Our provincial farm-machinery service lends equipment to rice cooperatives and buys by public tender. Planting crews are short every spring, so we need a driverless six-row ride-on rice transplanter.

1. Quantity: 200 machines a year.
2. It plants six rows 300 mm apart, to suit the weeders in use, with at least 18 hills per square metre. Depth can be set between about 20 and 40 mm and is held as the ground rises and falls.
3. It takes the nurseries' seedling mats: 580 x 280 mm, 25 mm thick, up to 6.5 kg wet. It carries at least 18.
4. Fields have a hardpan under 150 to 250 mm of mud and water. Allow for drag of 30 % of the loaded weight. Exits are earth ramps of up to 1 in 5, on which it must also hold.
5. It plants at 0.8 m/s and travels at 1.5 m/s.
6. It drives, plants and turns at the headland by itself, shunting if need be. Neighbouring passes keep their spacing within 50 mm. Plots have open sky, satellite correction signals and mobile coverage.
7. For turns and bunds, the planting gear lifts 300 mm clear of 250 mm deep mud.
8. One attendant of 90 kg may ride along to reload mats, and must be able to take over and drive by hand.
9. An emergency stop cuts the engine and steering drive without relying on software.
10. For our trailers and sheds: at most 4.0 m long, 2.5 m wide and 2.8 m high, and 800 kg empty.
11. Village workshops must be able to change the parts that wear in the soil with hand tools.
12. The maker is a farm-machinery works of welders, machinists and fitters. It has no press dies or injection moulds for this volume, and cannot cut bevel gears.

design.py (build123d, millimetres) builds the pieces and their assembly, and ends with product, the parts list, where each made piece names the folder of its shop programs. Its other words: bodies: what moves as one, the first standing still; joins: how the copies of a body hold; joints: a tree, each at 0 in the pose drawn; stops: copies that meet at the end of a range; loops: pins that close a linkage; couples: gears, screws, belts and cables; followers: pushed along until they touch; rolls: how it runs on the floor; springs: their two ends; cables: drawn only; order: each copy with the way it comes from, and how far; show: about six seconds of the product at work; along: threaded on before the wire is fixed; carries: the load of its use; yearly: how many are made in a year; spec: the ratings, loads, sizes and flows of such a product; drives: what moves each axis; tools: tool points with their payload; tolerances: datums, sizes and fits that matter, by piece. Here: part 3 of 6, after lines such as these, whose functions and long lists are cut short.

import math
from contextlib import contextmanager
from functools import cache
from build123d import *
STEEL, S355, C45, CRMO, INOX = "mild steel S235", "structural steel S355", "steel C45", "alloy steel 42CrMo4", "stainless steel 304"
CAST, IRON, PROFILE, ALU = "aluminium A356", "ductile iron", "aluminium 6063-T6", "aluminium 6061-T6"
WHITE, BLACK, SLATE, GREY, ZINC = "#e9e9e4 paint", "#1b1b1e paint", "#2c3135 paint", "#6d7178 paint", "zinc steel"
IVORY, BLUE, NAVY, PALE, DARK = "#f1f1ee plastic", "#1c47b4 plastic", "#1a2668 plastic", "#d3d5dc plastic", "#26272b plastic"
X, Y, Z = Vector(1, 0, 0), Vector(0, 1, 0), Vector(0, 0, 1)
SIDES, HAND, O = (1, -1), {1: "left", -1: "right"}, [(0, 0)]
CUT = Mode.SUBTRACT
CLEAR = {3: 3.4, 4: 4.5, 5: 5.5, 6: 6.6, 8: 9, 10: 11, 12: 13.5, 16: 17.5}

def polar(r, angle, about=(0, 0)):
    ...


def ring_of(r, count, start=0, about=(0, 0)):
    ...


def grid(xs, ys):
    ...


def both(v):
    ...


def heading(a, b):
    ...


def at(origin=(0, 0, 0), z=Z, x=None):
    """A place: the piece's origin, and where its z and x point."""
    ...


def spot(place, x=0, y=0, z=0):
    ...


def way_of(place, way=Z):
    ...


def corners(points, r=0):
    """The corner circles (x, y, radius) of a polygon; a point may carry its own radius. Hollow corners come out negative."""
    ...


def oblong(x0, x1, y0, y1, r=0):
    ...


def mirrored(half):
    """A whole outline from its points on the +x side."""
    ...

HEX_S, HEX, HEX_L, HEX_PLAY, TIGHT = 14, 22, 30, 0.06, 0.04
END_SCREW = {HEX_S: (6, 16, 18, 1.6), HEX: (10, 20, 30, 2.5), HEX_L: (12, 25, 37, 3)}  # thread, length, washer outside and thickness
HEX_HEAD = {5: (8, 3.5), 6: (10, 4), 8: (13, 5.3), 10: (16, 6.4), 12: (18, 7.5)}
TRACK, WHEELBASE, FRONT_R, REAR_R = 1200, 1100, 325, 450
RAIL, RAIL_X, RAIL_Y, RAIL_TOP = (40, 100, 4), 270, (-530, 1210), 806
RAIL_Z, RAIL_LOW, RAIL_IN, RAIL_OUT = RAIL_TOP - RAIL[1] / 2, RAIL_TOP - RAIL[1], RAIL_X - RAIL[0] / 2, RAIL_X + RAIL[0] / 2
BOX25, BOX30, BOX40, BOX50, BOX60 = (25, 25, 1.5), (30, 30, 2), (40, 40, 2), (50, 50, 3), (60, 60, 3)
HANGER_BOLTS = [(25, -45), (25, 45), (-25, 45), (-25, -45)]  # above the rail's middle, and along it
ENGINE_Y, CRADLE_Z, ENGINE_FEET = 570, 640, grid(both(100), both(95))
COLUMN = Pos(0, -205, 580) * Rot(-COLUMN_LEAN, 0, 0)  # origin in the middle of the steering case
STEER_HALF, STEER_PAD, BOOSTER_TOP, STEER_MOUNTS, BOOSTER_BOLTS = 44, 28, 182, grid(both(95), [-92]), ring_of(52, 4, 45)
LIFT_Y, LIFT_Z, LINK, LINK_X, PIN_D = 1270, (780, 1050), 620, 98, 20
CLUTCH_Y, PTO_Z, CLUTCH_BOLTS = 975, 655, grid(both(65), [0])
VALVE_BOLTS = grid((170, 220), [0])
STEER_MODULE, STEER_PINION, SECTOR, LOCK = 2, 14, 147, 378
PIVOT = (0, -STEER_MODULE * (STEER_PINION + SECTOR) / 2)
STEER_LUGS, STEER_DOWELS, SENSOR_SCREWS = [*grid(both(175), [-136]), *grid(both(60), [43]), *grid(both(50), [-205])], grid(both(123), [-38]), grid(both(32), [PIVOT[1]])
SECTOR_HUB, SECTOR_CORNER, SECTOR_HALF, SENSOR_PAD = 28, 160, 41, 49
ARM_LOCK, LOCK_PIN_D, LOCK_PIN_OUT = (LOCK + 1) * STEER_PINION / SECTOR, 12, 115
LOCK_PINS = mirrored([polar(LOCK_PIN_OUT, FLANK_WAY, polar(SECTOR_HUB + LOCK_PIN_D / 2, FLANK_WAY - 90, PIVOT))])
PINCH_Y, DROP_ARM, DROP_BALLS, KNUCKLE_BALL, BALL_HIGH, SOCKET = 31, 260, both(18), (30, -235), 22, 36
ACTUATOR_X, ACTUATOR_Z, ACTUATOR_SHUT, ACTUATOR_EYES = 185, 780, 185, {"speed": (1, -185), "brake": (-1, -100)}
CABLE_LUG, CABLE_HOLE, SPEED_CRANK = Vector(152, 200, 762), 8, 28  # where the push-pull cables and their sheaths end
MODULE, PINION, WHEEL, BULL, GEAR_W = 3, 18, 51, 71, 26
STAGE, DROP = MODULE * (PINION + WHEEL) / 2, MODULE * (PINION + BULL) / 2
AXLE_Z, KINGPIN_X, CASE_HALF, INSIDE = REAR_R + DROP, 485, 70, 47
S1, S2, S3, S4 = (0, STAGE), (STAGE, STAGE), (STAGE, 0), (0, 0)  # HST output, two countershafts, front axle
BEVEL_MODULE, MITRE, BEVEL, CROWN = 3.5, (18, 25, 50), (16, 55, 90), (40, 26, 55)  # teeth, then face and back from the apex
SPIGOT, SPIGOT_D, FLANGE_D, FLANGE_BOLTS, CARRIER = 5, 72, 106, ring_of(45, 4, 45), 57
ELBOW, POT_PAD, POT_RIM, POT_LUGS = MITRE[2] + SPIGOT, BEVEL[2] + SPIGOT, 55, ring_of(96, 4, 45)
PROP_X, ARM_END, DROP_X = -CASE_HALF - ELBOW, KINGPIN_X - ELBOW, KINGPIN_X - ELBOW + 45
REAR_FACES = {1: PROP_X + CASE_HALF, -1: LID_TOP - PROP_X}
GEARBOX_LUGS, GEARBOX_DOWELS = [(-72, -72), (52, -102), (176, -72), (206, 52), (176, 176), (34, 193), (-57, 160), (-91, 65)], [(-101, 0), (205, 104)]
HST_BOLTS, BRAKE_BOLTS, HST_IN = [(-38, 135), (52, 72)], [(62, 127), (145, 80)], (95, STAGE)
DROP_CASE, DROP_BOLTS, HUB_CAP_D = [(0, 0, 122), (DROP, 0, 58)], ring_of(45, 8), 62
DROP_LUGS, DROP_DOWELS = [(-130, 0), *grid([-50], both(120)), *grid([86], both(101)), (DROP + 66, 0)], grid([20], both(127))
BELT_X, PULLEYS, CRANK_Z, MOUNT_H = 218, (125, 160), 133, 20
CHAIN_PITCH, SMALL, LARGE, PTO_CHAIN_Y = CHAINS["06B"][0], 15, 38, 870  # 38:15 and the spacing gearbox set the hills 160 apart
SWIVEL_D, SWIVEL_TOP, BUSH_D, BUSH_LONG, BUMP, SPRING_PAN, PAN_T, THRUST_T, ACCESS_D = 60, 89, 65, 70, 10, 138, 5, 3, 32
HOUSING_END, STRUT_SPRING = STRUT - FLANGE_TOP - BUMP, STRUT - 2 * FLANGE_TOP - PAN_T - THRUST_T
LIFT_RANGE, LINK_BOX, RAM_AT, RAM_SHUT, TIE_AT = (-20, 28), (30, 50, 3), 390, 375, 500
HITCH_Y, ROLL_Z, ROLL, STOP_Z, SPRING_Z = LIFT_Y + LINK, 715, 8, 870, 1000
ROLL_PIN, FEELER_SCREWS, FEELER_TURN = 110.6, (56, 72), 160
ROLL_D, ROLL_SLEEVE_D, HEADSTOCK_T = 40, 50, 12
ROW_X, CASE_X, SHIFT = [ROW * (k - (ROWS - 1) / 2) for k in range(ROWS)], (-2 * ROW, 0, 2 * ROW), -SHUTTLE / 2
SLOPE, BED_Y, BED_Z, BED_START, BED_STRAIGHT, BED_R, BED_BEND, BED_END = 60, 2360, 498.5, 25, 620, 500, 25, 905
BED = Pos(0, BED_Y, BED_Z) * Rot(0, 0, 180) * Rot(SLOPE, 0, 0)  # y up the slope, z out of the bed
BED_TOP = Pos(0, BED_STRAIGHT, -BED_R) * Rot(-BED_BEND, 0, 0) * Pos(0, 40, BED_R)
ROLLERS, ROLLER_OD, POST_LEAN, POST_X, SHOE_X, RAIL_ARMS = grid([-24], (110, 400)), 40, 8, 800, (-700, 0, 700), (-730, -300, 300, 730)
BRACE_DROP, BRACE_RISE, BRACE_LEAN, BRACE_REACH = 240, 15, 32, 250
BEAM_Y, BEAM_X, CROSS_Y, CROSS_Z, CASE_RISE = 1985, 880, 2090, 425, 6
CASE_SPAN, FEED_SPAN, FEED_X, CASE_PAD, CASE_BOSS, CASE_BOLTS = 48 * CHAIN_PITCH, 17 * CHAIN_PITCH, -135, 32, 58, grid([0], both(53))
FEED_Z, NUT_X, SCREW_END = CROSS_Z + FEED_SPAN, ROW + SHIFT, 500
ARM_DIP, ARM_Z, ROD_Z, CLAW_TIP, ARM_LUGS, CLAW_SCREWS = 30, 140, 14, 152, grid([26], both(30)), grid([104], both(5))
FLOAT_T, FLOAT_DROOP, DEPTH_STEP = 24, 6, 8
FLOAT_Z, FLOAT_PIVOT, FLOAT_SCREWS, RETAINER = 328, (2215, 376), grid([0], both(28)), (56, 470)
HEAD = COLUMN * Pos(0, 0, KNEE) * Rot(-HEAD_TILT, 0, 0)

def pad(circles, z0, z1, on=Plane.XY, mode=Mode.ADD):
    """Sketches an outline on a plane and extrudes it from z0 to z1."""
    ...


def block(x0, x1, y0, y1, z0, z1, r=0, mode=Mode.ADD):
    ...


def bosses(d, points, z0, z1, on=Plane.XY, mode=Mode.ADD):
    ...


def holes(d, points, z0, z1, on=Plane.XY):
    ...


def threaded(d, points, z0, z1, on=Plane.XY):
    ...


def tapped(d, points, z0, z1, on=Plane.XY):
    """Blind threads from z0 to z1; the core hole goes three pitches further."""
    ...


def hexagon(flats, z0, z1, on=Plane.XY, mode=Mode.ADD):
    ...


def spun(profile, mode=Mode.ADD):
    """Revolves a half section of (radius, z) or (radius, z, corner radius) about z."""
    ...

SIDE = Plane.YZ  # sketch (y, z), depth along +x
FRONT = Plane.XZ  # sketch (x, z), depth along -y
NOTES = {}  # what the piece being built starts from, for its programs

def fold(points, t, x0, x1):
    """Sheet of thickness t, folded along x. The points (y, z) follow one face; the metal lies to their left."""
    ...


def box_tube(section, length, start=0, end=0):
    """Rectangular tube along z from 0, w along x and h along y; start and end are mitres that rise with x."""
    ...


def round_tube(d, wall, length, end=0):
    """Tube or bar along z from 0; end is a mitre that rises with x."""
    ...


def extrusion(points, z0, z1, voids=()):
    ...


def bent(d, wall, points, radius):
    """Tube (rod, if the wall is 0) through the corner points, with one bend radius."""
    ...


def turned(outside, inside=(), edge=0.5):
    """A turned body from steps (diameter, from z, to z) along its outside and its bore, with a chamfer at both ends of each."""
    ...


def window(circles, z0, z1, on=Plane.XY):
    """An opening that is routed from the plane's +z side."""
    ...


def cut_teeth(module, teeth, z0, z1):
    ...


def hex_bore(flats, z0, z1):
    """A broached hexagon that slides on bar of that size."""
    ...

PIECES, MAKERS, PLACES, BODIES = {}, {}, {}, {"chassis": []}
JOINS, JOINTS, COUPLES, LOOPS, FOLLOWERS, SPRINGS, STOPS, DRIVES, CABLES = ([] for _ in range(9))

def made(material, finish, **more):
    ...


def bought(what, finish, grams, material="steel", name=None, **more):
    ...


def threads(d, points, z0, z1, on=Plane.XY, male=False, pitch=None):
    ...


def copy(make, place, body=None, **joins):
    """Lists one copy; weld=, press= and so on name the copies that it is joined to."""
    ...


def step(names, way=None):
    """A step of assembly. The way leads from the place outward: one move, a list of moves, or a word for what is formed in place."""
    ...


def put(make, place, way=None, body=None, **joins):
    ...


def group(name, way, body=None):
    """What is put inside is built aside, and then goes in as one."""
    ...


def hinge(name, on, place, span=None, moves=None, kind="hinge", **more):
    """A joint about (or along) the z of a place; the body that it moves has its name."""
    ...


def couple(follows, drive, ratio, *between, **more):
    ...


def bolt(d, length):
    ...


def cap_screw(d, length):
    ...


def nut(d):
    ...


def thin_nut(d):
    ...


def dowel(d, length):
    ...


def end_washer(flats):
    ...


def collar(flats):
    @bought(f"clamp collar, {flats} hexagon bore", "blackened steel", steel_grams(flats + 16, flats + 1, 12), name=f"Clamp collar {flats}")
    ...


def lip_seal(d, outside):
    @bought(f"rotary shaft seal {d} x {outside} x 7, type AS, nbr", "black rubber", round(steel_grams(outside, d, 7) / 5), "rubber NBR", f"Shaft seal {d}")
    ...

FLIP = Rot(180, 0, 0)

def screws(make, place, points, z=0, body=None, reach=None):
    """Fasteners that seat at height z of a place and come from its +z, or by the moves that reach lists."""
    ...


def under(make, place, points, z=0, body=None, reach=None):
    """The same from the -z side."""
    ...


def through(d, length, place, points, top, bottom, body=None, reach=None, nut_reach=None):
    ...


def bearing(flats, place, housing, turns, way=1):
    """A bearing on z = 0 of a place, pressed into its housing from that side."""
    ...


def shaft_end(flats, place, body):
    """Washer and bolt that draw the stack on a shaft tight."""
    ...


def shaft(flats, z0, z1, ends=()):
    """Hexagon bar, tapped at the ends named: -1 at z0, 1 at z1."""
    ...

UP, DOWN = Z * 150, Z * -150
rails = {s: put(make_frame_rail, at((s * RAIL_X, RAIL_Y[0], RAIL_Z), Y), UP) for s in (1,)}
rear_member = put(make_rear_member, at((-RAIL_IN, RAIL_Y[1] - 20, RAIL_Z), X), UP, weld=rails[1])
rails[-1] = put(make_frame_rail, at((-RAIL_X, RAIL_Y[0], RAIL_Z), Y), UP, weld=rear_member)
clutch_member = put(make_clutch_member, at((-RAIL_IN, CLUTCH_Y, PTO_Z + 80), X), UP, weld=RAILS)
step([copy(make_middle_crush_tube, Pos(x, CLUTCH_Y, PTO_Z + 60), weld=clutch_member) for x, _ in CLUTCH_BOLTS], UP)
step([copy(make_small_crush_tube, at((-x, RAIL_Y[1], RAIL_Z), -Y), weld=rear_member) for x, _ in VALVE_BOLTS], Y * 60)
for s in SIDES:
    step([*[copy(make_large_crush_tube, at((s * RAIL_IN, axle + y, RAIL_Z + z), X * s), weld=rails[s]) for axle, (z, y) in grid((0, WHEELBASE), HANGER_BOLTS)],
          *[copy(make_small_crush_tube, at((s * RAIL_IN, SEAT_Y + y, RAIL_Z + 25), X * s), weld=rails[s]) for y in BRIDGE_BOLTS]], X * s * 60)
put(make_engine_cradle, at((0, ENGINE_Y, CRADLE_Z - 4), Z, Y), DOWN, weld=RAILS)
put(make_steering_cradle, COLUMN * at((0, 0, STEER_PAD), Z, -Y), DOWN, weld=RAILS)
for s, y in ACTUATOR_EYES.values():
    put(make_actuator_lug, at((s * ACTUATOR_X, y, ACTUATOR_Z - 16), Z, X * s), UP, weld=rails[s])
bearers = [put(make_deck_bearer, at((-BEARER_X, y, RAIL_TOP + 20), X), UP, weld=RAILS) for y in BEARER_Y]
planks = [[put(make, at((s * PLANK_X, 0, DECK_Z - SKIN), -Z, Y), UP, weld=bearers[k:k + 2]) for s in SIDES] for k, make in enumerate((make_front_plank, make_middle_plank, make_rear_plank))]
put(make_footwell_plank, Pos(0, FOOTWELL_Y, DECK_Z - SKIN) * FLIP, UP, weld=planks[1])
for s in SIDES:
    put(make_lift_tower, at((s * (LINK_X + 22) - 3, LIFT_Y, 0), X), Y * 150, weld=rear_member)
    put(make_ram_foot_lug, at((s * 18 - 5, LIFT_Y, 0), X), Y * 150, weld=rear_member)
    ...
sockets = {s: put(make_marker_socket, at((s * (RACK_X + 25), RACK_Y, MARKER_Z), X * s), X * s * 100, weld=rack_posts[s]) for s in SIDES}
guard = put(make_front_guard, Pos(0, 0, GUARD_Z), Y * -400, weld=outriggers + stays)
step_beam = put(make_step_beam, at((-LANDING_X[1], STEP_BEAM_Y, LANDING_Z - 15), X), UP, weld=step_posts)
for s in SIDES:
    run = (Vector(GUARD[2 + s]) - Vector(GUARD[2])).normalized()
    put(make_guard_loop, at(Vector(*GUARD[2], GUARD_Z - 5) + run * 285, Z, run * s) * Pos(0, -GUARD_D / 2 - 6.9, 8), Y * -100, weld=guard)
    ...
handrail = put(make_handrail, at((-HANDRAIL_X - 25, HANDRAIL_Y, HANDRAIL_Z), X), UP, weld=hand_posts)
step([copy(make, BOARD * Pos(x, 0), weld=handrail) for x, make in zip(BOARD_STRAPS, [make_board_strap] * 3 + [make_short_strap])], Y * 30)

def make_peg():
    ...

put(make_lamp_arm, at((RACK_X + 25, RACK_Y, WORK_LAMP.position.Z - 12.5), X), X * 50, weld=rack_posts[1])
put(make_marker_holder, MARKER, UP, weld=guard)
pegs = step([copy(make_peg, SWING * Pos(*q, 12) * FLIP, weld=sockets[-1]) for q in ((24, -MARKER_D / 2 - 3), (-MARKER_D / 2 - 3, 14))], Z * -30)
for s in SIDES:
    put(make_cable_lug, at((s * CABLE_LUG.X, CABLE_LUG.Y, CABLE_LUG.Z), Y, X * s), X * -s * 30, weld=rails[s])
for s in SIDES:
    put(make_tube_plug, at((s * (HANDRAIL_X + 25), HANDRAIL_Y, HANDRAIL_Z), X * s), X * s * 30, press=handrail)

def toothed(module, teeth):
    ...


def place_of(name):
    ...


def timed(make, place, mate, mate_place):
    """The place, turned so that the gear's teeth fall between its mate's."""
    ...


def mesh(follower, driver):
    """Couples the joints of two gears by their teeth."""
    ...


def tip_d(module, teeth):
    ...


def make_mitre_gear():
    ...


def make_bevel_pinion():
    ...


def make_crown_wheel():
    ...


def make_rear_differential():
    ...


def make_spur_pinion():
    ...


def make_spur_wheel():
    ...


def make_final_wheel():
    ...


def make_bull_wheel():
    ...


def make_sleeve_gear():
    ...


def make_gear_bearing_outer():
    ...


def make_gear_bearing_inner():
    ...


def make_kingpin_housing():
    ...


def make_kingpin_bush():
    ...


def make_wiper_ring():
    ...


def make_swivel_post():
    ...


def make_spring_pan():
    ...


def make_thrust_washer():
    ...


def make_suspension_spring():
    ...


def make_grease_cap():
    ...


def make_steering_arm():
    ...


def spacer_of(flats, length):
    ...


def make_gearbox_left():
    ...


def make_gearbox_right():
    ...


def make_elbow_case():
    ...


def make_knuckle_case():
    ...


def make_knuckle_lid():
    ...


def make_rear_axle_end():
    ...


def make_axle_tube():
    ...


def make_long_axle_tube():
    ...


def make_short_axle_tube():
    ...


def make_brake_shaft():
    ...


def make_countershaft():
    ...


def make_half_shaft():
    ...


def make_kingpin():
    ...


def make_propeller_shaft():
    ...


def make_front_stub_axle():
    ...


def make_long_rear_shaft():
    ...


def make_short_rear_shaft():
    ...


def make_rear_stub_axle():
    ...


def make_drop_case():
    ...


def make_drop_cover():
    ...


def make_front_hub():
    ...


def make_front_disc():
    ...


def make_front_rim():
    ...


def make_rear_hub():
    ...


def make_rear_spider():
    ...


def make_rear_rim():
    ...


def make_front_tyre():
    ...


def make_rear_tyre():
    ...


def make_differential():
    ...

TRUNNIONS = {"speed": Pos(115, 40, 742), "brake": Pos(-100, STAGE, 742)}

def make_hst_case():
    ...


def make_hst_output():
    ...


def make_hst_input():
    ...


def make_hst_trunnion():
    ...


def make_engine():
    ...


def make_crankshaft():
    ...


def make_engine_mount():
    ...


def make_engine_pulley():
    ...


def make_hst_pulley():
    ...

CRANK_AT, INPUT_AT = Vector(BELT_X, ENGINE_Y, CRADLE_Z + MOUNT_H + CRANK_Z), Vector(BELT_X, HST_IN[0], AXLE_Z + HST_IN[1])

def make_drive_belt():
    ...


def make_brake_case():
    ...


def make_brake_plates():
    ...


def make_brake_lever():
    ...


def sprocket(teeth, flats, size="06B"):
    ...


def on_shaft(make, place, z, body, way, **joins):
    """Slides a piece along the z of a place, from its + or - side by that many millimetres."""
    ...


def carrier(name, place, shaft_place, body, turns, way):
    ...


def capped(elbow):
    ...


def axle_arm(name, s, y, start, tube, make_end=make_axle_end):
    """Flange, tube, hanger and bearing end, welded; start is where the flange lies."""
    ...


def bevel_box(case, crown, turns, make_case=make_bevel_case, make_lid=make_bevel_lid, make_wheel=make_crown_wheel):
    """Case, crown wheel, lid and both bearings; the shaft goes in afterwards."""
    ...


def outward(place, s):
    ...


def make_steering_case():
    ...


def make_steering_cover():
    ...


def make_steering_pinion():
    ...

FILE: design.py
@toothed(STEER_MODULE, SECTOR)
@made(C45, "steel")
def make_steering_sector():
    with BuildPart() as p:
        pad([(0, 0, SECTOR_HUB), (*polar(SECTOR_CORNER, -SECTOR_HALF), 0), (220, 0, 0), (*polar(SECTOR_CORNER, SECTOR_HALF), 0)], 0, 20)
        bosses(tip_d(STEER_MODULE, SECTOR) - 0.8, O, 0, 20, mode=Mode.INTERSECT)
        pad(corners([(40, 0), polar(135, -29), polar(135, 29)], 12), 0, 20, mode=CUT)
        NOTES.update(blank=p.part)
        cut_teeth(STEER_MODULE, SECTOR, 0, 20)
        hex_bore(HEX - HEX_PLAY - TIGHT, 0, 20)
    return p.part


@made(CRMO, "blackened steel")
def make_sector_shaft():
    with BuildPart() as p:
        shaft(HEX, -62.5, 37.5, SIDES)
    return p.part


@made(S355, BLACK)
def make_drop_arm():
    with BuildPart() as p:
        pad([(0, 0, 28), (DROP_ARM - 70, -57, -40), *[(DROP_ARM, y, 17) for y in DROP_BALLS], (DROP_ARM - 70, 57, -40)], 0, 12)
        NOTES.update(blank=p.part)
        threaded(12, grid([DROP_ARM], DROP_BALLS), 0, 12)
        hex_bore(HEX, 0, 12)
    return p.part


BALL_JOINT = "angle ball joint M12, ball 19, sealed"


@bought(BALL_JOINT, ZINC, 50, threads=threads(12, O, 0, -10, male=True))
def make_ball_stud():
    with BuildPart() as p:
        bosses(12, O, -10, 0)
        hexagon(17, 0, 4)
        bosses(9, O, 4, BALL_HIGH)
        with Locations((0, 0, BALL_HIGH)):
            Sphere(9.5)
    return p.part


@bought(BALL_JOINT, ZINC, 70, threads=threads(12, O, SOCKET, 16, SIDE))
def make_ball_socket():
    with BuildPart() as p:
        spun([(0, -4), (13.5, -4), (13.5, 13, 8), (0, 13)])
        bosses(17, O, 0, SOCKET, SIDE)
        Sphere(9.6, mode=CUT)
        spun([(0, 0), (4, 0), (15, -10), (0, -10)], CUT)
        holes(12, O, 16, SOCKET, SIDE)
    return p.part


def tie_balls(s):
    return spot(COLUMN, s * DROP_BALLS[1], PIVOT[1] + DROP_ARM, -63 - BALL_HIGH), Vector(s * (KINGPIN_X + KNUCKLE_BALL[0]), KNUCKLE_BALL[1], FRONT_R + POT_PAD + 10 + BALL_HIGH)


TIE_ROD = round((tie_balls(1)[1] - tie_balls(1)[0]).length - 40)


@made(C45, ZINC, threads=threads(12, O, 0, 30, male=True) + threads(12, O, TIE_ROD - 30, TIE_ROD, male=True))
def make_tie_rod():
    with BuildPart() as p:
        round_tube(12, 0, TIE_ROD)
    return p.part


BOOSTER = "hydraulic steering booster (torque generator), 50 N m at 70 bar"


def pinch(z):
    """Ears and slit of a socket that grips the column tube."""
    block(-12, 12, 22, 38, z - 8, z + 8, 3)
    block(-1, 1, 0, 40, z - 12, z + 12, mode=CUT)
    holes(6, [(PINCH_Y, z)], -12, 0, SIDE)
    holes(CLEAR[6], [(PINCH_Y, z)], 0, 12, SIDE)


@bought(BOOSTER, GREY, 4600, "cast iron", threads=threads(6, [(PINCH_Y, 180)], -1, -12, SIDE))
def make_booster():
    with BuildPart() as p:
        block(-48, 48, -48, 48, 0, 10, 11)
        spun([(0, -12), (27.98, -12), (27.98, 0), (36, 0), (36, 45), (43, 52), (43, 150, 5), (26, 150), (26, 190), (0, 190)])
        block(-28, 28, -56, -30, 80, 115, 4)  # port pad
        holes(24.1, O, -12, 150)
        holes(CLEAR[8], BOOSTER_BOLTS, 0, 10)
        holes(42, O, 150, 190)
        pinch(180)
    return p.part


@bought(BOOSTER, "steel", 600)
def make_booster_shaft():
    with BuildPart() as p:
        hexagon(HEX_S + HEX_PLAY + TIGHT, -11, 11)
        bosses(24, O, 11, BOOSTER_TOP + 20)
        hexagon(HEX_S - TIGHT, BOOSTER_TOP - 10, BOOSTER_TOP + 20, mode=CUT)
    return p.part


@bought("contactless angle sensor 5 V, 120 degrees, IP67", DARK, 35, "PBT")
def make_angle_sensor():
    with BuildPart() as p:
        pad([(-32, 0, 7), (0, 0, 18), (32, 0, 7), (0, 0, 18)], 0, 6)
        bosses(34, O, 0, 18)
        block(-8, 8, -34, 0, 4, 16)
        holes(CLEAR[5], grid(both(32), [0]), 0, 6)
    return p.part


@bought("magnet screw M10 x 20, position marker of the angle sensor", "stainless steel", 22, INOX, threads=threads(10, O, 0, -20, male=True))
def make_magnet_screw():
    with BuildPart() as p:
        hexagon(HEX_HEAD[10][0], 0, HEX_HEAD[10][1])
        bosses(10, O, -20, 0)
    return p.part


ACTUATOR = "electric linear actuator 12 V, 500 N, 20 mm/s, stroke 80, with potentiometer"


@bought(ACTUATOR, "aluminium", 700, "aluminium and zinc")
def make_actuator_case():
    with BuildPart() as p:
        pad([(0, 0, 10), (14, -10, 0), (14, 10, 0)], -9.8, 9.8)
        pad([(0, 0, 20), (38, 0, 20)], 14, 44, SIDE)
        bosses(33, O, 44, ACTUATOR_SHUT - 30, SIDE)
        bosses(38, [(38, 0)], 44, 102, SIDE)
        holes(20.1, O, 46, ACTUATOR_SHUT, SIDE)
        holes(8.1, O, -10, 10)
    return p.part


@bought(ACTUATOR, "chrome", 220)
def make_actuator_rod():
    with BuildPart() as p:
        bosses(20, O, 47 - ACTUATOR_SHUT, -26, SIDE)
        pad([(0, 0, 9), (-26, 7, 0), (-26, -7, 0)], -7, 7)
        bosses(16, O, -9.8, 9.8)
        holes(8.1, O, -10, 10)
    return p.part


@bought("shoulder screw ISO 7379 8 x 20, M6", "blackened steel", 15, threads=threads(6, O, -20, -30, male=True))
def make_shoulder_screw():
    with BuildPart() as p:
        turned([(6, -30, -20), (8, -20, 0), (13, 0, 5.5)])
        hexagon(4, 2, 6, mode=CUT)
    return p.part


@made(STEEL, ZINC)
def make_speed_lever():
    with BuildPart() as p:
        pad([(0, 0, 16), (70, 0, 9)], 0, 6)
        holes(5, [(SPEED_CRANK, 0)], 0, 6)
        NOTES.update(blank=p.part)
        threaded(6, [(70, 0)], 0, 6)
        hex_bore(HEX_S, 0, 6)
    return p.part


OUTPUT = COLUMN * Pos(*PIVOT) * Rot(0, 0, 90)
INPUT = timed(make_steering_pinion, COLUMN, make_steering_sector, OUTPUT)
hinge("handwheel", "chassis", HEAD, both(LOCK))
hinge("column", "chassis", COLUMN, both(LOCK + 1))
hinge("drop arm", "chassis", OUTPUT, both(ARM_LOCK))
with group("steering gear", way_of(COLUMN) * -150):
    case = put(make_steering_case, COLUMN)
    bearing(HEX, OUTPUT * Pos(0, 0, -38), case, "drop arm", 2)
    with group("sector", way_of(COLUMN) * 80, "drop arm"):
        sector = on_shaft(make_steering_sector, OUTPUT, -10, None, 60, press=put(make_sector_shaft, OUTPUT))
        on_shaft(spacer_of(HEX, 13), OUTPUT, 10, None, 60)
        on_shaft(spacer_of(HEX, 13), OUTPUT, -23, None, -60)
    step([copy(dowel(6, 20), COLUMN * Pos(*q, -10), press=case) for q in STEER_DOWELS], way_of(COLUMN) * 30)
    for s, q in zip(SIDES, LOCK_PINS):
        STOPS.append({"joint": "handwheel", "at": s * LOCK, "between": [sector, put(dowel(LOCK_PIN_D, 40), COLUMN * Pos(*q, -20), way_of(COLUMN) * 30, press=case)]})
    with group("steering cover", way_of(COLUMN) * 60):
        bearing(HEX, OUTPUT * Pos(0, 0, 23), put(make_steering_cover, COLUMN), "drop arm", -2)
    screws(cap_screw(8, 25), COLUMN, STEER_LUGS, 14)
    on_shaft(end_washer(HEX), OUTPUT, 38, "drop arm", 20)
    screws(make_magnet_screw, OUTPUT, O, 38 + END_SCREW[HEX][3], "drop arm", 35)
    on_shaft(make_angle_sensor, COLUMN * Pos(*PIVOT), SENSOR_PAD, None, 20)
    screws(cap_screw(5, 16), COLUMN, SENSOR_SCREWS, SENSOR_PAD + 6)
    on_shaft(spacer_of(HEX, 13), OUTPUT, -51, "drop arm", -30)
    on_shaft(make_drop_arm, OUTPUT, -63, "drop arm", -30)
    shaft_end(HEX, OUTPUT * Pos(0, 0, -63) * FLIP, "drop arm")
with group("booster", way_of(COLUMN) * 300):
    booster, spindle = step([copy(make_booster, COLUMN * Pos(0, 0, STEER_PAD + 4)), copy(make_booster_shaft, INPUT, "column")])
    mesh(sector, on_shaft(make_steering_pinion, INPUT, 0, "column", -30, press=spindle))
screws(cap_screw(8, 25), COLUMN, BOOSTER_BOLTS, STEER_PAD + 14, reach=170)
screws(bolt(8, 16), COLUMN, STEER_MOUNTS, STEER_PAD + 4)
for s, hand in HAND.items():
    inner, outer = tie_balls(s)
    along, rod = (outer - inner).normalized(), f"{hand} tie rod"
    with group(rod, way_of(COLUMN) * -100, rod):
        put(make_tie_rod, at((inner + outer) / 2 - along * TIE_ROD / 2, along))
        for ball, way, up, body in ((inner, along, -way_of(COLUMN), "drop arm"), (outer, -along, Z, f"{hand} knuckle")):
            put(thin_nut(12), at(ball + way * SOCKET, way), way * -30)
            step([copy(make_ball_socket, at(ball, up - way * up.dot(way), way)), copy(make_ball_stud, at(ball - up * BALL_HIGH, up), body)], way * -25)
    hinge(rod, "drop arm", at(inner, way_of(COLUMN)), kind="ball", range={"tilt": both(15), "lean": both(15), "turn": both(55)})
    LOOPS.append({"between": [rod, f"{hand} knuckle"], "at": outer, "axis": Z, "type": "ball"})


# ================================================================ the drive train goes in from below
# Every gear is timed from the propeller shaft.
BOX = at((0, 0, AXLE_Z), X, Y)
PROP = at((PROP_X, STAGE, AXLE_Z), Y, (-PROP_X, 0, PTO_Z - AXLE_Z))
PROP_END = PROP * Pos(0, 0, WHEELBASE - STAGE) * FLIP
TAKE_OFF = timed(make_mitre_gear, BOX * Pos(*S3, PROP_X), make_mitre_gear, PROP)
THIRD = TAKE_OFF * Pos(0, 0, -PROP_X)
SECOND = timed(make_spur_pinion, BOX * Pos(*S2), make_spur_wheel, THIRD)
FIRST = timed(make_spur_pinion, BOX * Pos(*S1), make_spur_wheel, SECOND)
FOURTH = timed(make_final_wheel, BOX, make_spur_pinion, THIRD)
REAR_BOX = at((PROP_X, WHEELBASE, AXLE_Z), -X, -Z)
REAR_CROWN = timed(make_crown_wheel, REAR_BOX * FLIP, make_bevel_pinion, PROP_END)
CROSS = REAR_CROWN * Pos(0, 0, -PROP_X)
gears = {}

with group("drive train", [Z * -35, Y * 30, Z * -380]):
    right = put(make_gearbox_right, BOX)
    for place, body in ((SECOND, "brake shaft"), (THIRD, "countershaft"), (FOURTH, "front axle")):
        bearing(HEX, place * Pos(0, 0, -INSIDE - 15), right, hinge(body, "chassis", place))
    with group("countershaft", X * -200, "countershaft"):
        put(make_countershaft, THIRD)
        shaft_end(HEX, TAKE_OFF * Pos(0, 0, MITRE[1]) * FLIP, None)
        gears["take-off"] = on_shaft(make_mitre_gear, TAKE_OFF, 0, None, 200)
        on_shaft(spacer_of(HEX, 13), TAKE_OFF, MITRE[2], None, 200)
    elbow = put(make_elbow_case, Pos(PROP_X, STAGE, AXLE_Z), X * -80)
    screws(cap_screw(8, 20), BOX * Pos(*S3), FLANGE_BOLTS, -INSIDE - 15)
    capped(elbow)
    bar = on_shaft(make_brake_shaft, SECOND, 0, "brake shaft", 200)
    gears["3"] = on_shaft(make_spur_wheel, THIRD, -INSIDE, "countershaft", 130)
    gears["2p"] = on_shaft(make_spur_pinion, SECOND, -INSIDE, "brake shaft", 130)
    gears["3p"] = on_shaft(make_spur_pinion, THIRD, GEAR_W - INSIDE, "countershaft", 130)
    with group("differential", X * 130, "front axle"):
        gears["4"] = on_shaft(make_final_wheel, FOURTH, GEAR_W - INSIDE, None, -60, press=put(make_differential, FOURTH))
    on_shaft(spacer_of(HEX, 2 * (INSIDE - GEAR_W)), THIRD, 2 * GEAR_W - INSIDE, "countershaft", 130)
    for s in SIDES:
        on_shaft(collar(HEX), outward(SECOND, s), GEAR_W - INSIDE, "brake shaft", s * 130, clamp=bar)
    gears["2"] = on_shaft(make_spur_wheel, SECOND, INSIDE - GEAR_W, "brake shaft", 130)
    step([copy(dowel(6, 20), BOX * Pos(*q, -10), press=right) for q in GEARBOX_DOWELS], X * 30)
    with group("gearbox cover", X * 90):
        left = put(make_gearbox_left, BOX)
        for place, body in ((SECOND, "brake shaft"), (THIRD, "countershaft"), (FOURTH, "front axle")):
            bearing(HEX, place * Pos(0, 0, INSIDE), left, body, -1)
    screws(cap_screw(8, 30), BOX, GEARBOX_LUGS, 16)
    with group("HST", X * 80):
        step([copy(make_hst_case, BOX), copy(make_hst_output, FIRST, hinge("HST output", "chassis", FIRST)),
              copy(make_hst_input, at(INPUT_AT, X), hinge("HST input", "chassis", at(INPUT_AT, X))), copy(make_hst_trunnion, TRUNNIONS["speed"], "speed lever")])
        gears["1p"] = on_shaft(make_spur_pinion, FIRST, INSIDE - GEAR_W, "HST output", -40, press="Hst output-1")
        shaft_end(HEX, FIRST * Pos(0, 0, INSIDE - GEAR_W) * FLIP, "HST output")
    screws(bolt(10, 30), BOX, HST_BOLTS, CASE_HALF + 12)
    step([copy(make_brake_case, BOX), copy(make_brake_plates, SECOND, "brake shaft"), copy(make_brake_lever, TRUNNIONS["brake"] * Rot(0, 0, 180), "brake lever")], X * -60)
    under(cap_screw(8, 25), BOX, BRAKE_BOLTS, -CASE_HALF - 10)

    for s, hand in HAND.items():
        half = outward(FOURTH, s) * Pos(0, 0, KINGPIN_X) * FLIP
        top = at((s * KINGPIN_X, 0, AXLE_Z), -Z)
        pin = timed(make_mitre_gear, top, make_mitre_gear, half)
        low, pin_end = (q * Pos(0, 0, AXLE_Z - FRONT_R) * FLIP for q in (top, pin))
        case = at(low.position, X * s, Y * s)
        crown = timed(make_crown_wheel, case * FLIP, make_bevel_pinion, pin_end)
        knuckle = hinge(f"{hand} knuckle", "chassis", low, kind="turn-slide", range={"turn": sorted((s * 46, s * -37.5)), "slide": both(BUMP)})
        turns, upper = hinge(f"{hand} kingpin", knuckle, pin), hinge(f"{hand} kingpin gear", "chassis", pin)
        wheel = hinge(f"{hand} front wheel", knuckle, at(low.position, X))
        # The kingpin's hexagon slides in the gear and turns with it
        LOOPS.append({"between": [upper, turns], "at": spot(pin, HEX / 2, 0, 40), "axis": way_of(pin, X), "type": "slot", "along": Z})
        axle_arm(f"{hand} front arm", s, 0, CASE_HALF, make_axle_tube)
        with group(f"{hand} half shaft", X * s * 500):
            bar = put(make_half_shaft, half, None, "front axle")
            on_shaft(collar(HEX), half, MITRE[2] + 15, "front axle", -70, clamp=bar)
            bearing(HEX, half * Pos(0, 0, MITRE[2]), f"Axle end-{len(PLACES['Axle end'])}", "front axle", -2)
            gears[hand, "half"] = on_shaft(make_mitre_gear, half, 0, "front axle", -50)
            shaft_end(HEX, half * Pos(0, 0, MITRE[1]) * FLIP, "front axle")
        elbow = put(make_elbow_case, at(top.position, Y * -s, X * -s), X * s * 80)
        screws(cap_screw(8, 25), at(top.position, X * -s, Z), FLANGE_BOLTS, ELBOW + 10)
        with group(f"{hand} kingpin housing", DOWN):
            housing = put(make_kingpin_housing, top * Pos(0, 0, MITRE[2]))
            on_shaft(make_kingpin_bush, top, MITRE[2] + HOUSING_END - 4.5 - BUSH_LONG, None, 90, press=housing)
            on_shaft(make_wiper_ring, top, MITRE[2] + HOUSING_END - 4.5, None, 20, press=housing)
            _, ring = step([copy(make_gear_bearing_outer, pin * Pos(0, 0, MITRE[2]), press=housing), copy(make_gear_bearing_inner, pin * Pos(0, 0, MITRE[2]), upper)], Z * 25)
            gears[hand, "upper"] = on_shaft(make_sleeve_gear, pin, 0, upper, -50, press=ring)
        on_shaft(make_spring_pan, top, ELBOW + 10, None, 100)
        screws(cap_screw(8, 30), top, FLANGE_BOLTS, ELBOW + 10 + PAN_T, reach=100)
        with group(f"{hand} knuckle", Z * -200, knuckle):
            gears[hand, "crown"] = bevel_box(case, crown, wheel, make_knuckle_case, make_knuckle_lid)
            on_shaft(make_front_stub_axle, crown * FLIP, 0, wheel, 200)
            shaft_end(HEX, crown * Pos(0, 0, CASE_HALF), wheel)
            with group(f"{hand} swivel", UP):
                swivel = put(make_swivel_post, low * Pos(0, 0, BEVEL[2]))
                put(make_steering_arm, low * Pos(0, 0, POT_PAD + 5) * Rot(0, 90 - 90 * s, 0) * Pos(0, 0, -5), UP, weld=swivel)
                bearing(HEX, pin_end * Pos(0, 0, BEVEL[2]), swivel, turns, -1)
                bearing(HEX, pin_end * Pos(0, 0, BEVEL[2] + SWIVEL_TOP - 27), swivel, turns, 2)
                with group(f"{hand} kingpin", Z * -200, turns):
                    bar = put(make_kingpin, pin)
                    gears[hand, "lower"] = on_shaft(make_bevel_pinion, pin_end, 0, None, -50)
                    shaft_end(HEX, pin_end * Pos(0, 0, BEVEL[1]) * FLIP, None)
                on_shaft(collar(HEX), pin_end, BEVEL[2] + SWIVEL_TOP - 12, turns, 100, clamp=bar)
            screws(cap_screw(8, 25), low, FLANGE_BOLTS, POT_PAD + 10, reach=110)
            on_shaft(make_thrust_washer, low, POT_PAD + 10, None, 160)
            foot = low * Pos(0, 0, POT_PAD + 10 + THRUST_T)
            SPRINGS.append({"copy": put(make_suspension_spring, foot, Z * 160), "from": [knuckle, foot.position], "to": ["chassis", spot(foot, z=STRUT_SPRING)]})
        hanger = pin * Pos(0, 0, MITRE[1] - BUMP) * FLIP  # a lifted wheel hangs on this washer
        washer = put(end_washer(HEX), hanger, Z * 80, turns)
        screws(bolt(*END_SCREW[HEX][:2]), hanger, O, END_SCREW[HEX][3], turns, 100)
        capped(elbow)
        STOPS += [{"joint": f"{knuckle}.slide", "at": BUMP, "between": [swivel, housing]}, {"joint": f"{knuckle}.slide", "at": -BUMP, "between": [washer, gears[hand, "upper"]]}]

    put(make_hst_pulley, at(INPUT_AT, X), X * 30, "HST input")
    shaft_end(HEX, at(INPUT_AT + X * 13, X), "HST input")
    ends = at(PROP.position, Y), at(PROP_END.position, -Y)
    with group("propeller shaft", Y * 100, hinge("propeller shaft", "chassis", PROP)):
        bar = put(make_propeller_shaft, PROP)
        driver = on_shaft(sprocket(LARGE, HEX), PROP, PTO_CHAIN_Y - STAGE, None, 250)
        on_shaft(collar(HEX), PROP, PTO_CHAIN_Y - STAGE + 12, None, 250, clamp=bar)
        on_shaft(collar(HEX), PROP, PTO_CHAIN_Y - STAGE - 24, None, -800, clamp=bar)
        for end, place, make, (_, face, back) in zip(ends, (PROP, PROP_END), (make_mitre_gear, make_bevel_pinion), (MITRE, BEVEL)):
            on_shaft(collar(HEX), place, back + CARRIER, None, -120, clamp=bar)
            carrier(f"carrier of the {make.title.lower()}", end * Pos(0, 0, back), place, "chassis", "propeller shaft", way_of(end) * -120)
            gears[make.title] = on_shaft(make, place, 0, None, -50)
            shaft_end(HEX, place * Pos(0, 0, face) * FLIP, None)
    screws(bolt(8, 25), ends[0], FLANGE_BOLTS, ELBOW + 10)

    with group("rear axle", Y * 120):
        gears["rear crown"] = bevel_box(REAR_BOX, REAR_CROWN, hinge("rear axle", "chassis", CROSS), make_wheel=make_rear_differential)
        for s, hand in HAND.items():
            bar = on_shaft(make_long_rear_shaft if s > 0 else make_short_rear_shaft, outward(REAR_CROWN, s), 0, "rear axle", 100)
            case, pinion = at((s * DROP_X, WHEELBASE, REAR_R), X * s, Z), outward(CROSS, s) * Pos(0, 0, DROP_X)
            bull = timed(make_bull_wheel, case, make_spur_pinion, pinion)
            wheel = hinge(f"{hand} rear wheel", "chassis", at(case.position, X))
            end = axle_arm(f"{hand} rear arm", s, WHEELBASE, REAR_FACES[s], make_long_axle_tube if s > 0 else make_short_axle_tube, make_rear_axle_end)
            bearing(HEX, pinion * Pos(0, 0, -55), end, "rear axle", 5)
            inner = on_shaft(make_drop_case, case, 0, None, 120)
            under(bolt(8, 25), case * Pos(DROP, 0), DROP_BOLTS, -55)
            bearing(HEX_L, bull * Pos(0, 0, -38), inner, wheel, 3)
            on_shaft(spacer_of(HEX, 28), pinion, -40, "rear axle", 100)
            gears[hand, "pinion"] = on_shaft(make_spur_pinion, pinion, -12, "rear axle", 100)
            on_shaft(collar(HEX), pinion * FLIP, -26, "rear axle", -100, clamp=bar)
            with group(f"{hand} bull wheel", X * s * 100, wheel):
                gears[hand, "bull"] = on_shaft(make_bull_wheel, bull, 0, None, -80, press=put(make_rear_stub_axle, bull))
            shaft_end(HEX_L, bull * Pos(0, 0, -38) * FLIP, wheel)
            on_shaft(make_grease_cap, case * FLIP, 45, None, 20, press=inner)
            step([copy(dowel(6, 20), case * Pos(*q, -10), press=inner) for q in DROP_DOWELS], X * s * 30)
            with group(f"{hand} drop cover", X * s * 170):
                cover = put(make_drop_cover, case)
                bearing(HEX_L, bull * Pos(0, 0, 21), cover, wheel, -2)
                bearing(HEX, pinion * Pos(0, 0, 26), cover, "rear axle", -2)
                on_shaft(lip_seal(45, 62), case, 42, None, 20, press=cover)
            screws(cap_screw(8, 30), case, DROP_LUGS, 16)
    screws(bolt(8, 25), ends[1], FLANGE_BOLTS, POT_PAD + 10)

for s, y in grid(SIDES, (0, WHEELBASE)):
    hanger = at((0, y, RAIL_Z), X * s, Z)
    for row in (HANGER_BOLTS[:2], HANGER_BOLTS[2:]):
        for q in row:
            put(nut(12), hanger * Pos(*q, RAIL_IN) * FLIP, Z * -250)
        screws(bolt(12, 65), hanger, row, RAIL_OUT + 8)
for follower, leader in ((("left", "pinion"), ("left", "bull")), (("right", "bull"), ("right", "pinion")), ("Bevel pinion", "rear crown"), ("take-off", "Mitre gear"), ("2p", "3"), ("1p", "2"), ("4", "3p"),
                         *[((hand, a), (hand, b)) for hand in HAND.values() for a, b in (("upper", "half"), ("crown", "lower"))]):
    mesh(gears[follower], gears[leader])
DRIVES.append({"joint": "left rear wheel", "by": ["Hst case-1", "Hst output-1"], "rated": 1650, "peak": 2400, "speed": 210, "brake": True})  # all four wheels

ENGINE_AT = Pos(0, ENGINE_Y, CRADLE_Z + MOUNT_H)
screws(make_engine_mount, ENGINE_AT, ENGINE_FEET, -MOUNT_H)
under(nut(10), ENGINE_AT, ENGINE_FEET, -MOUNT_H - 4)
with group("engine", Z * 500):
    step([copy(make_engine, ENGINE_AT), copy(make_crankshaft, at(CRANK_AT, X), hinge("engine", "chassis", at(CRANK_AT, X)))])
    put(make_engine_pulley, at(CRANK_AT, X), X * 30, "engine")
    shaft_end(HEX, at(CRANK_AT + X * 13, X), "engine")
screws(nut(10), ENGINE_AT, ENGINE_FEET, 14)
couple("HST input", "engine", None, "Hst pulley-1", "Engine pulley-1", belt=put(make_drive_belt, at(CRANK_AT, X, INPUT_AT - CRANK_AT), "wound"))
DRIVES.append({"joint": "engine", "by": ["Engine-1", "Crankshaft-1"], "rated": 22, "peak": 26, "speed": 21600})

for s, hand in HAND.items():
    hub = place_of(gears[hand, "crown"]) * FLIP
    with group(f"{hand} front wheel", X * s * 150, f"{hand} front wheel"):
        centre = put(make_front_hub, hub)
        disc = on_shaft(make_front_disc, hub, TRACK / 2 - KINGPIN_X - 3, None, 60, weld=centre)
        rim = on_shaft(make_front_rim, hub, TRACK / 2 - KINGPIN_X, None, 80, weld=disc)
        put(make_front_tyre, at((s * TRACK / 2, 0, FRONT_R), X * s, -Z), X * s * 100, glue=rim)  # vulcanised on
    shaft_end(HEX, hub * Pos(0, 0, 140), f"{hand} front wheel")
    hub = place_of(gears[hand, "bull"])
    with group(f"{hand} rear wheel", X * s * 600, f"{hand} rear wheel"):
        spider = on_shaft(make_rear_spider, hub, 120, None, 60, weld=put(make_rear_hub, hub))
        rim = on_shaft(make_rear_rim, hub, TRACK / 2 - DROP_X, None, 80, weld=spider)
        put(make_rear_tyre, at((s * TRACK / 2, WHEELBASE, REAR_R), X * s, -Z), X * s * 100, glue=rim)  # vulcanised on
    shaft_end(HEX_L, hub * Pos(0, 0, 150), f"{hand} rear wheel")

for name, (s, y) in ACTUATOR_EYES.items():
    pivot = TRUNNIONS[name]
    rear, front = at((s * ACTUATOR_X, y, ACTUATOR_Z), Z * s, Y), at((s * ACTUATOR_X, pivot.position.Y, ACTUATOR_Z), Z, Y)
    lever, case, rod = hinge(f"{name} lever", "chassis", pivot, both(36) if s > 0 else (-22, 0)), hinge(f"{name} actuator", "chassis", rear, both(6)), name
    hinge(rod, case, at(front.position, Y), both(40) if s > 0 else (0, 30), kind="slide")
    LOOPS.append({"between": [rod, lever], "at": front.position, "axis": Z})
    if s > 0:
        on_shaft(make_speed_lever, pivot, 22, lever, 20)
        shaft_end(HEX_S, pivot * Pos(0, 0, 28), lever)
    DRIVES.append({"joint": rod, "by": step([copy(make_actuator_case, rear, case), copy(make_actuator_rod, front, rod)], [X * -s * 45, Y * -210, UP]), "rated": 500, "peak": 750, "speed": 20, "brake": True})
    screws(make_shoulder_screw, Pos(rear.position), O, 10)
    screws(make_shoulder_screw, Pos(front.position), O, 10, lever)


# ================================================================ lift linkage and planting clutch
@made(S355, BLACK)
def make_link_tube():
    with BuildPart() as p:
        box_tube(LINK_BOX, LINK + 50)
        holes(30, grid([0], (25, 25 + RAM_AT, 25 + LINK)), -20, 20, SIDE)
    return p.part


@made(S355, BLACK)
def make_link_tie():
    with BuildPart() as p:
        box_tube(BOX40, 2 * LINK_X - LINK_BOX[0])
    return p.part


@made(S355, BLACK)
def make_link_eye():
    with BuildPart() as p:
        turned([(29.9, -18, 18)], [(PIN_D, -18, 18)])
    return p.part


@made(S355, BLACK)
def make_hitch_eye():
    with BuildPart() as p:
        round_tube(30, 5, 2 * LINK_X - 37)
        NOTES.update(fit=True)
    return p.part


@made(S355, BLACK)
def make_ram_head_lug():
    with BuildPart() as p:
        pad([(RAM_AT, 0, 22), (TIE_AT - 20, -20, 0), (TIE_AT - 20, 20, 0)], 0, 10)
        holes(PIN_D + 0.3, [(RAM_AT, 0)], 0, 10)
    return p.part


def link_pin(half):
    turned([(28, -half - 5, -half), (PIN_D - 0.25, -half, half)])
    tapped(10, O, half, half - 20)


@made(C45, ZINC)
def make_tower_pin():
    with BuildPart() as p:
        link_pin(LINK_X + 25.2)
    return p.part


@made(C45, ZINC)
def make_link_pin():
    with BuildPart() as p:
        link_pin(LINK_X + 18.2)
    return p.part


@made(S355, BLACK)
def make_hitch_mast():
    foot = ROLL_Z - 35
    with BuildPart() as p:
        box_tube(BOX60, LIFT_Z[1] + 28 - foot)
        holes(30, [(0, z - foot) for z in LIFT_Z], -40, 40, SIDE)
        holes(ROLL_SLEEVE_D, [(0, ROLL_Z - foot)], -40, 40, FRONT)
    return p.part


@made(S355, BLACK)
def make_roll_sleeve():
    length = ROLL_PIN - HEADSTOCK_T - 0.6
    with BuildPart() as p:
        turned([(ROLL_SLEEVE_D - 0.1, 0, length)], [(ROLL_D, 0, length)])
    return p.part


@made(STEEL, BLACK)
def make_spring_anchor():
    with BuildPart() as p:
        turned([(10, 0, 30), (15, 30, 34)])
    return p.part


RAM = "single-acting lift cylinder, bore 40, rod 25, stroke 200, 180 bar"


def ram_eye(way):
    pad([(0, 0, 20), (24 * way, -16 * way, 0), (24 * way, 16 * way, 0)], -12.5, 12.5)
    holes(PIN_D + 0.2, O, -13, 13)


@bought(RAM, BLACK, 2590)
def make_ram_barrel():
    with BuildPart() as p:
        ram_eye(1)
        bosses(50, O, 24, RAM_SHUT - 36, SIDE)
        bosses(21, [(46, 0), (RAM_SHUT - 101, 0)], -35, 0)  # oil port and breather
        holes(40, O, 42, RAM_SHUT - 101, SIDE)
        holes(25.1, O, 42, RAM_SHUT, SIDE)
    return p.part


@bought(RAM, "chrome", 1660)
def make_ram_rod():
    with BuildPart() as p:
        ram_eye(-1)
        bosses(25, O, 42 - RAM_SHUT, -22, SIDE)
        bosses(39.9, O, 42 - RAM_SHUT, 74 - RAM_SHUT, SIDE)
    return p.part


@bought("lift valve 3/3 with hydraulic lock, two 12 V 20 W solenoids", GREY, 1500, "aluminium")
def make_lift_valve():
    with BuildPart() as p:
        block(155, 235, -35, 35, 0, 40, 4)
        bosses(34, [(177, 21), (213, 21)], -85, -35, FRONT)
        holes(CLEAR[8], VALVE_BOLTS, 0, 40)
    return p.part


CLUTCH = "hill-spacing gearbox 22:25 with electromagnetic planting clutch 12 V 35 W, 60 N m"


@bought(CLUTCH, GREY, 2400, "aluminium", threads=threads(10, [(x, 0) for x, _ in CLUTCH_BOLTS], 60, 45, FRONT))
def make_clutch_case():
    with BuildPart() as p:
        spun([(12.55, -50), (30, -50), (46, -38), (46, 38), (30, 50), (12.55, 50)])
        block(-80, 80, -60, -45, -20, 20)
        block(-25, 25, -50, -30, -20, 20)
        holes(10, CLUTCH_BOLTS, 45, 60, FRONT)
    return p.part


@bought(CLUTCH, "steel", 440, threads=threads(10, O, -12, 8))
def make_clutch_input():
    with BuildPart() as p:
        bosses(25, O, 12, CLUTCH_Y - PTO_CHAIN_Y)
        bosses(14, O, 12, CLUTCH_Y - PTO_CHAIN_Y + 15)
        hexagon(HEX + HEX_PLAY + TIGHT, -12, 12)
        tapped(10, O, -12, 8)
    return p.part


@bought(CLUTCH, "steel", 560)
def make_clutch_output():
    with BuildPart() as p:
        bosses(25, O, 0.1, 118)
        holes(14.1, O, 0, 16)
        hexagon(HEX, 118, 152)
    return p.part


FEELER = "rotary position sensor 5 V, 90 degrees, IP68, with slotted lever"


def feeler_screws(turn, about):
    return [polar(r, turn, about) for r in FEELER_SCREWS]


@bought(FEELER, DARK, 70, "PBT")
def make_position_sensor():
    foot = [(r, 0, 8) for r in FEELER_SCREWS]
    with BuildPart() as p:
        pad(foot, 0, 15)
        pad([(0, 0, 18), foot[1]], 15, 21)
        bosses(34, O, 21, 34)
        block(0, 34, -7, 7, 21, 33)
        holes(6.1, O, 15, 26)
        holes(12, O, 22, 26)
        holes(CLEAR[5], feeler_screws(0, (0, 0)), 0, 21)
    return p.part


@bought(FEELER, "stainless steel", 20, INOX)
def make_sensor_lever():
    with BuildPart() as p:
        pad([(0, 0, 8), (50, 0, 7)], 11, 14)
        bosses(6, O, 14, 25.9)
        bosses(11.8, O, 22.1, 25.9)  # magnet
        pad([(28, 0, 3.02), (50, 0, 3.02)], 11, 14, mode=CUT)
    return p.part


def position_sensor(place, turn, peg, body, reach=30):
    """On the axis of a pivot, with its foot turned from the place's x; the moving body's peg lies in its lever's slot."""
    step([copy(make_position_sensor, place * Rot(0, 0, turn)), copy(make_sensor_lever, at(place.position, way_of(place), place_of(peg).position - place.position), body)], way_of(place) * reach)
    screws(cap_screw(5, 25), place, feeler_screws(turn, (0, 0)), 21, reach=reach)
    return place * Rot(0, 0, turn)


def link_frame(z):
    return at((0, LIFT_Y, z), X, Y)


def pinned(make, place, body):
    put(make, place, X * -270, body)
    shaft_end(HEX, place * Pos(0, 0, make().bounding_box().max.Z), body)


CLUTCH_AT, CLUTCH_IN = at((0, CLUTCH_Y, PTO_Z), Y), at((0, PTO_CHAIN_Y, PTO_Z), Y, way_of(PROP, X))
RAM_FOOT, RAM_HEAD = Vector(0, LIFT_Y, LIFT_Z[0]), Vector(0, LIFT_Y + RAM_AT, LIFT_Z[1])
RAM_OUT = (RAM_HEAD - RAM_FOOT).length - RAM_SHUT
hinge("lower link", "chassis", link_frame(LIFT_Z[0]), (LIFT_RANGE[0] - 1, LIFT_RANGE[1] + 1))
hinge("upper link", "chassis", link_frame(LIFT_Z[1]), (LIFT_RANGE[0] - 1, LIFT_RANGE[1] + 1))
hinge("hitch", "lower link", link_frame(LIFT_Z[0]) * Pos(LINK, 0), (-LIFT_RANGE[1] - 1, 1 - LIFT_RANGE[0]))
hinge("ram", "chassis", link_frame(LIFT_Z[0]), both(20))
hinge("lift", "ram", at(RAM_HEAD, RAM_HEAD - RAM_FOOT), [round(math.dist(polar(RAM_AT, a), (0, LIFT_Z[0] - LIFT_Z[1])) - RAM_SHUT - RAM_OUT) for a in LIFT_RANGE], kind="slide")
LOOPS += [{"between": ["upper link", "hitch"], "at": (0, HITCH_Y, LIFT_Z[1]), "axis": X}, {"between": ["lift", "upper link"], "at": RAM_HEAD, "axis": X}]
VALVE = at((0, RAIL_Y[1], RAIL_Z), Y, -X)
put(make_lift_valve, VALVE, Y * 60)
through(8, 90, VALVE, VALVE_BOLTS, 40, -RAIL[0])
for body, z in zip(("lower link", "upper link"), LIFT_Z):
    with group(body, Y * 100, body):
        tie = put(make_link_tie, link_frame(z) * Pos(TIE_AT, 0, LINK_BOX[0] / 2 - LINK_X))
        for s in SIDES:
            side = put(make_link_tube, at((s * LINK_X, LIFT_Y - 25, z), Y), X * s * 50, weld=tie)
            step([copy(make_link_eye, link_frame(z) * Pos(y, 0, s * LINK_X), weld=side) for y in (0, LINK, RAM_AT)[:2 + (z == LIFT_Z[1])]], X * s * 50)
        if z == LIFT_Z[1]:
            step([copy(make_ram_head_lug, link_frame(z) * Pos(0, 0, s * 18 - 5), weld=tie) for s in SIDES], UP)
            peg = put(make_peg, at((-LINK_X - LINK_BOX[0] / 2, LIFT_Y + 48, z), -X), X * -30, weld=side)
DRIVES.append({"joint": "lift", "rated": 12500, "peak": 17500, "speed": 70, "brake": True,  # at 100 and 140 bar
               "by": step([copy(make_ram_barrel, at(RAM_FOOT, X, RAM_HEAD - RAM_FOOT), "ram"), copy(make_ram_rod, at(RAM_HEAD, X, RAM_HEAD - RAM_FOOT), "lift")], Z * 400)})
for z in LIFT_Z:
    pinned(make_tower_pin, link_frame(z), "chassis")
pinned(make_link_pin, at(RAM_HEAD, X), "upper link")
LIFT_SENSOR = position_sensor(at((-LINK_X - 25, LIFT_Y, LIFT_Z[1]), -X, -Z), 0, peg, "upper link")
with group("hitch", Y * 100, "hitch"):
    mast = put(make_hitch_mast, Pos(0, HITCH_Y, ROLL_Z - 35))
    step([copy(make_hitch_eye, link_frame(z) * Pos(LINK, 0, 18.5 - LINK_X), weld=mast) for z in LIFT_Z], X * 150)
    put(make_roll_sleeve, at((0, HITCH_Y - 45.3, ROLL_Z), Y), Y * 100, weld=mast)
    put(make_spring_anchor, at((0, HITCH_Y + 30, SPRING_Z), Y), Y * 30, weld=mast)
for z in LIFT_Z:
    pinned(make_link_pin, link_frame(z) * Pos(LINK, 0), "hitch")


# ================================================================ planting unit
SECTION = at(BED.position, X, way_of(BED))  # x out of the bed, y up the slope, z across
TOP_RUNNER = at(spot(BED * BED_TOP, 0, 0, -3), X, Y) * Rot(0, 0, POST_LEAN)
POST_LENGTH = (TOP_RUNNER.position.Z - CROSS_Z - 30) / math.cos(math.radians(POST_LEAN)) - 92


def seen(frame, point):
    return tuple(spot(frame.inverse(), *point))[:2]


SCREW_AXIS = seen(SECTION, (0, CROSS_Y, FEED_Z))
FEED_REST, FEED_LEVER = heading(ROLLERS[0], SCREW_AXIS) + 14, 150
CHEEK_SCREWS = [(-10, 33.5), seen(SECTION, spot(TOP_RUNNER, 0, -28.5))]


@made(S355, BLACK)
def make_planter_beam():
    with BuildPart() as p:
        box_tube((60, 60, 4), 2 * BEAM_X)
    return p.part


STOP_X = (38 + (STOP_Z - ROLL_Z) * math.sin(math.radians(ROLL))) / math.cos(math.radians(ROLL))


@made(S355, BLACK)
def make_headstock():
    with BuildPart() as p:
        pad(corners(mirrored([(100, CROSS_Z - 22), (100, ROLL_Z + 30), (78, STOP_Z + 22)]), 10), 0, HEADSTOCK_T)
        holes(76, [(0, FEED_Z)], 0, HEADSTOCK_T)
        holes(ROLL_D + 0.2, [(0, ROLL_Z)], 0, HEADSTOCK_T)
        holes(70, [(0, ROLL_Z + 100)], 0, HEADSTOCK_T)
    return p.part


@made(S355, BLACK)
def make_roll_pin():
    with BuildPart() as p:
        turned([(ROLL_D - 0.1, 0, ROLL_PIN)])
        tapped(12, O, ROLL_PIN, ROLL_PIN - 28)
    return p.part


@made(S355, ZINC)
def make_roll_retainer():
    with BuildPart() as p:  # it bears on the sleeve's front end and takes the floats' drag
        bosses(50, O, 0, 6)
        holes(CLEAR[12], O, 0, 6)
    return p.part


@made(S355, BLACK)
def make_roll_stop():
    with BuildPart() as p:
        round_tube(16, 0, 55)
    return p.part


@made(S355, BLACK)
def make_feed_bracket():
    front, low = BEAM_Y - 30 - CROSS_Y, 30 - FEED_SPAN
    with BuildPart() as p:
        pad(corners([(front, low), (front + 56, low), (60, -45, 25), (60, 55, 25), (front + 15, 150, 5), (front, 150)]), 0, 5)
        holes(44, O, 0, 5)
        holes(CLEAR[8], FLANGE_BOLTS, 0, 5)
        block(front + 25, -65, -70, 70, 0, 5, 20, CUT)
    return p.part


@made(S355, BLACK)
def make_case_lug():
    back, pivot = BEAM_Y + 30 - CROSS_Y, (FLOAT_PIVOT[0] - CROSS_Y, FLOAT_PIVOT[1] - CROSS_Z)
    with BuildPart() as p:
        pad([(back, 24, 0), (back, -24, 0), (0, 0, 66), (*pivot, 12), (0, 0, 66)], 0, 4)
        pad([(*pivot, 13), (*tuple(spot(Pos(*pivot) * Rot(0, 0, FLOAT_DROOP), 70, FLOAT_Z + FLOAT_T + 8 - FLOAT_PIVOT[1]))[:2], 8)], 0, 4)  # the float's stop
        holes(44, O, 0, 4)
        holes(CLEAR[10], ring_of(53, 2, 90 + CASE_RISE) + ring_of(53, 2), 0, 4)
        holes(8.3, [pivot], 0, 4)
        NOTES.update(blank=p.part)
        threaded(5, feeler_screws(FEELER_TURN, pivot), 0, 4)
    return p.part


RAIL_SEAT = Plane(at((*seen(at((0, 0, 0), X, Y), spot(SECTION, -48, 43)), 5), (*polar(1, 90 - SLOPE), 0), Z))


@made(S355, BLACK)
def make_rail_arm():
    seat_line = [tuple(spot(SECTION, n, u))[1:] for n, u in ((-78, 24), (-48, 24), (-48, 55), (-85, 55))]
    with BuildPart() as p:
        pad(corners([(BEAM_Y - 20, CROSS_Z + 30), (BEAM_Y + 60, CROSS_Z + 30), *seat_line, (BEAM_Y - 20, CROSS_Z + 62, 15)]), 0, 10)
        NOTES.update(blank=p.part)
        tapped(6, O, 0, -14, RAIL_SEAT)
    return p.part


@made(STEEL, "#b9b6b4 paint")
def make_platform_post():
    with BuildPart() as p:
        box_tube(BOX30, POST_LENGTH, -POST_LEAN)
    return p.part


@made(STEEL, "#b9b6b4 paint")
def make_platform_bar():
    with BuildPart() as p:
        box_tube(BOX30, 2 * POST_X + 60)
        holes(CLEAR[6], [(0, POST_X + 30 + x) for x in SHOE_X], -20, 20, FRONT)
    return p.part


@made(STEEL, "#b9b6b4 paint")
def make_upper_brace():
    knee = polar(400, BRACE_RISE, (65, -BRACE_DROP))
    with BuildPart() as p:
        bent(25, 2, [(0, -BRACE_DROP, 0), (65, -BRACE_DROP, 0), (*knee, 0), (knee[0], 0, 0)], 65)
    return p.part


@made(STEEL, "#77747a paint")
def make_lower_brace():
    with BuildPart() as p:
        box_tube(BOX25, BRACE_REACH / math.sin(math.radians(BRACE_LEAN)), BRACE_LEAN - 90, BRACE_LEAN + BRACE_RISE)
    return p.part


@made(STEEL, "#55555c paint")
def make_mudguard():
    with BuildPart() as p:
        fold([(0, 0), (150, 0), (220, 45)], 1.5, -270, 270)
    return p.part


@made(STEEL, BLACK)
def make_rail_guard():
    with BuildPart() as p:
        bent(20, 2, [(0, -50, 0), (0, 90, 0), (255, 200, 0), (255, 420, 0)], 50)
    return p.part


@made("acetal (POM)", IVORY)
def make_slide_shoe():
    with BuildPart() as p:
        extrusion([(-12.7, 0), (12.7, 0), (12.7, 22), (10.7, 24), (-10.7, 24), (-12.7, 22)], -25, 25)
        holes(CLEAR[6], O, -24, 0, FRONT)
        holes(11, O, -24, -14, FRONT)
    return p.part

def guide_rail(side):
    # in two halves, to go on the mill
    extrusion([(30, -3), (30, 0), (0, 0), (0, 22), (-44, 22), (-44, 56), (-48, 56), (-48, 19), (-3, 19), (-3, -3)], *sorted((0, side * 1080)))
    holes(CLEAR[6], [(43, x) for x in RAIL_ARMS if x * side > 0], -50, -40, SIDE)
    for gap in (x + s * (ARM_Z + ROD_Z) for x in CASE_X for s in (-1, 1)):
        if gap * side > 0:
            window(oblong(-14, 17, gap - 19, gap + 19, 5.5), -4, 30, SIDE)  # the claws' openings


@made(PROFILE, "aluminium")
def make_left_guide_rail():
    with BuildPart() as p:
        guide_rail(1)
    return p.part


@made(PROFILE, "aluminium")
def make_right_guide_rail():
    with BuildPart() as p:
        guide_rail(-1)
    return p.part
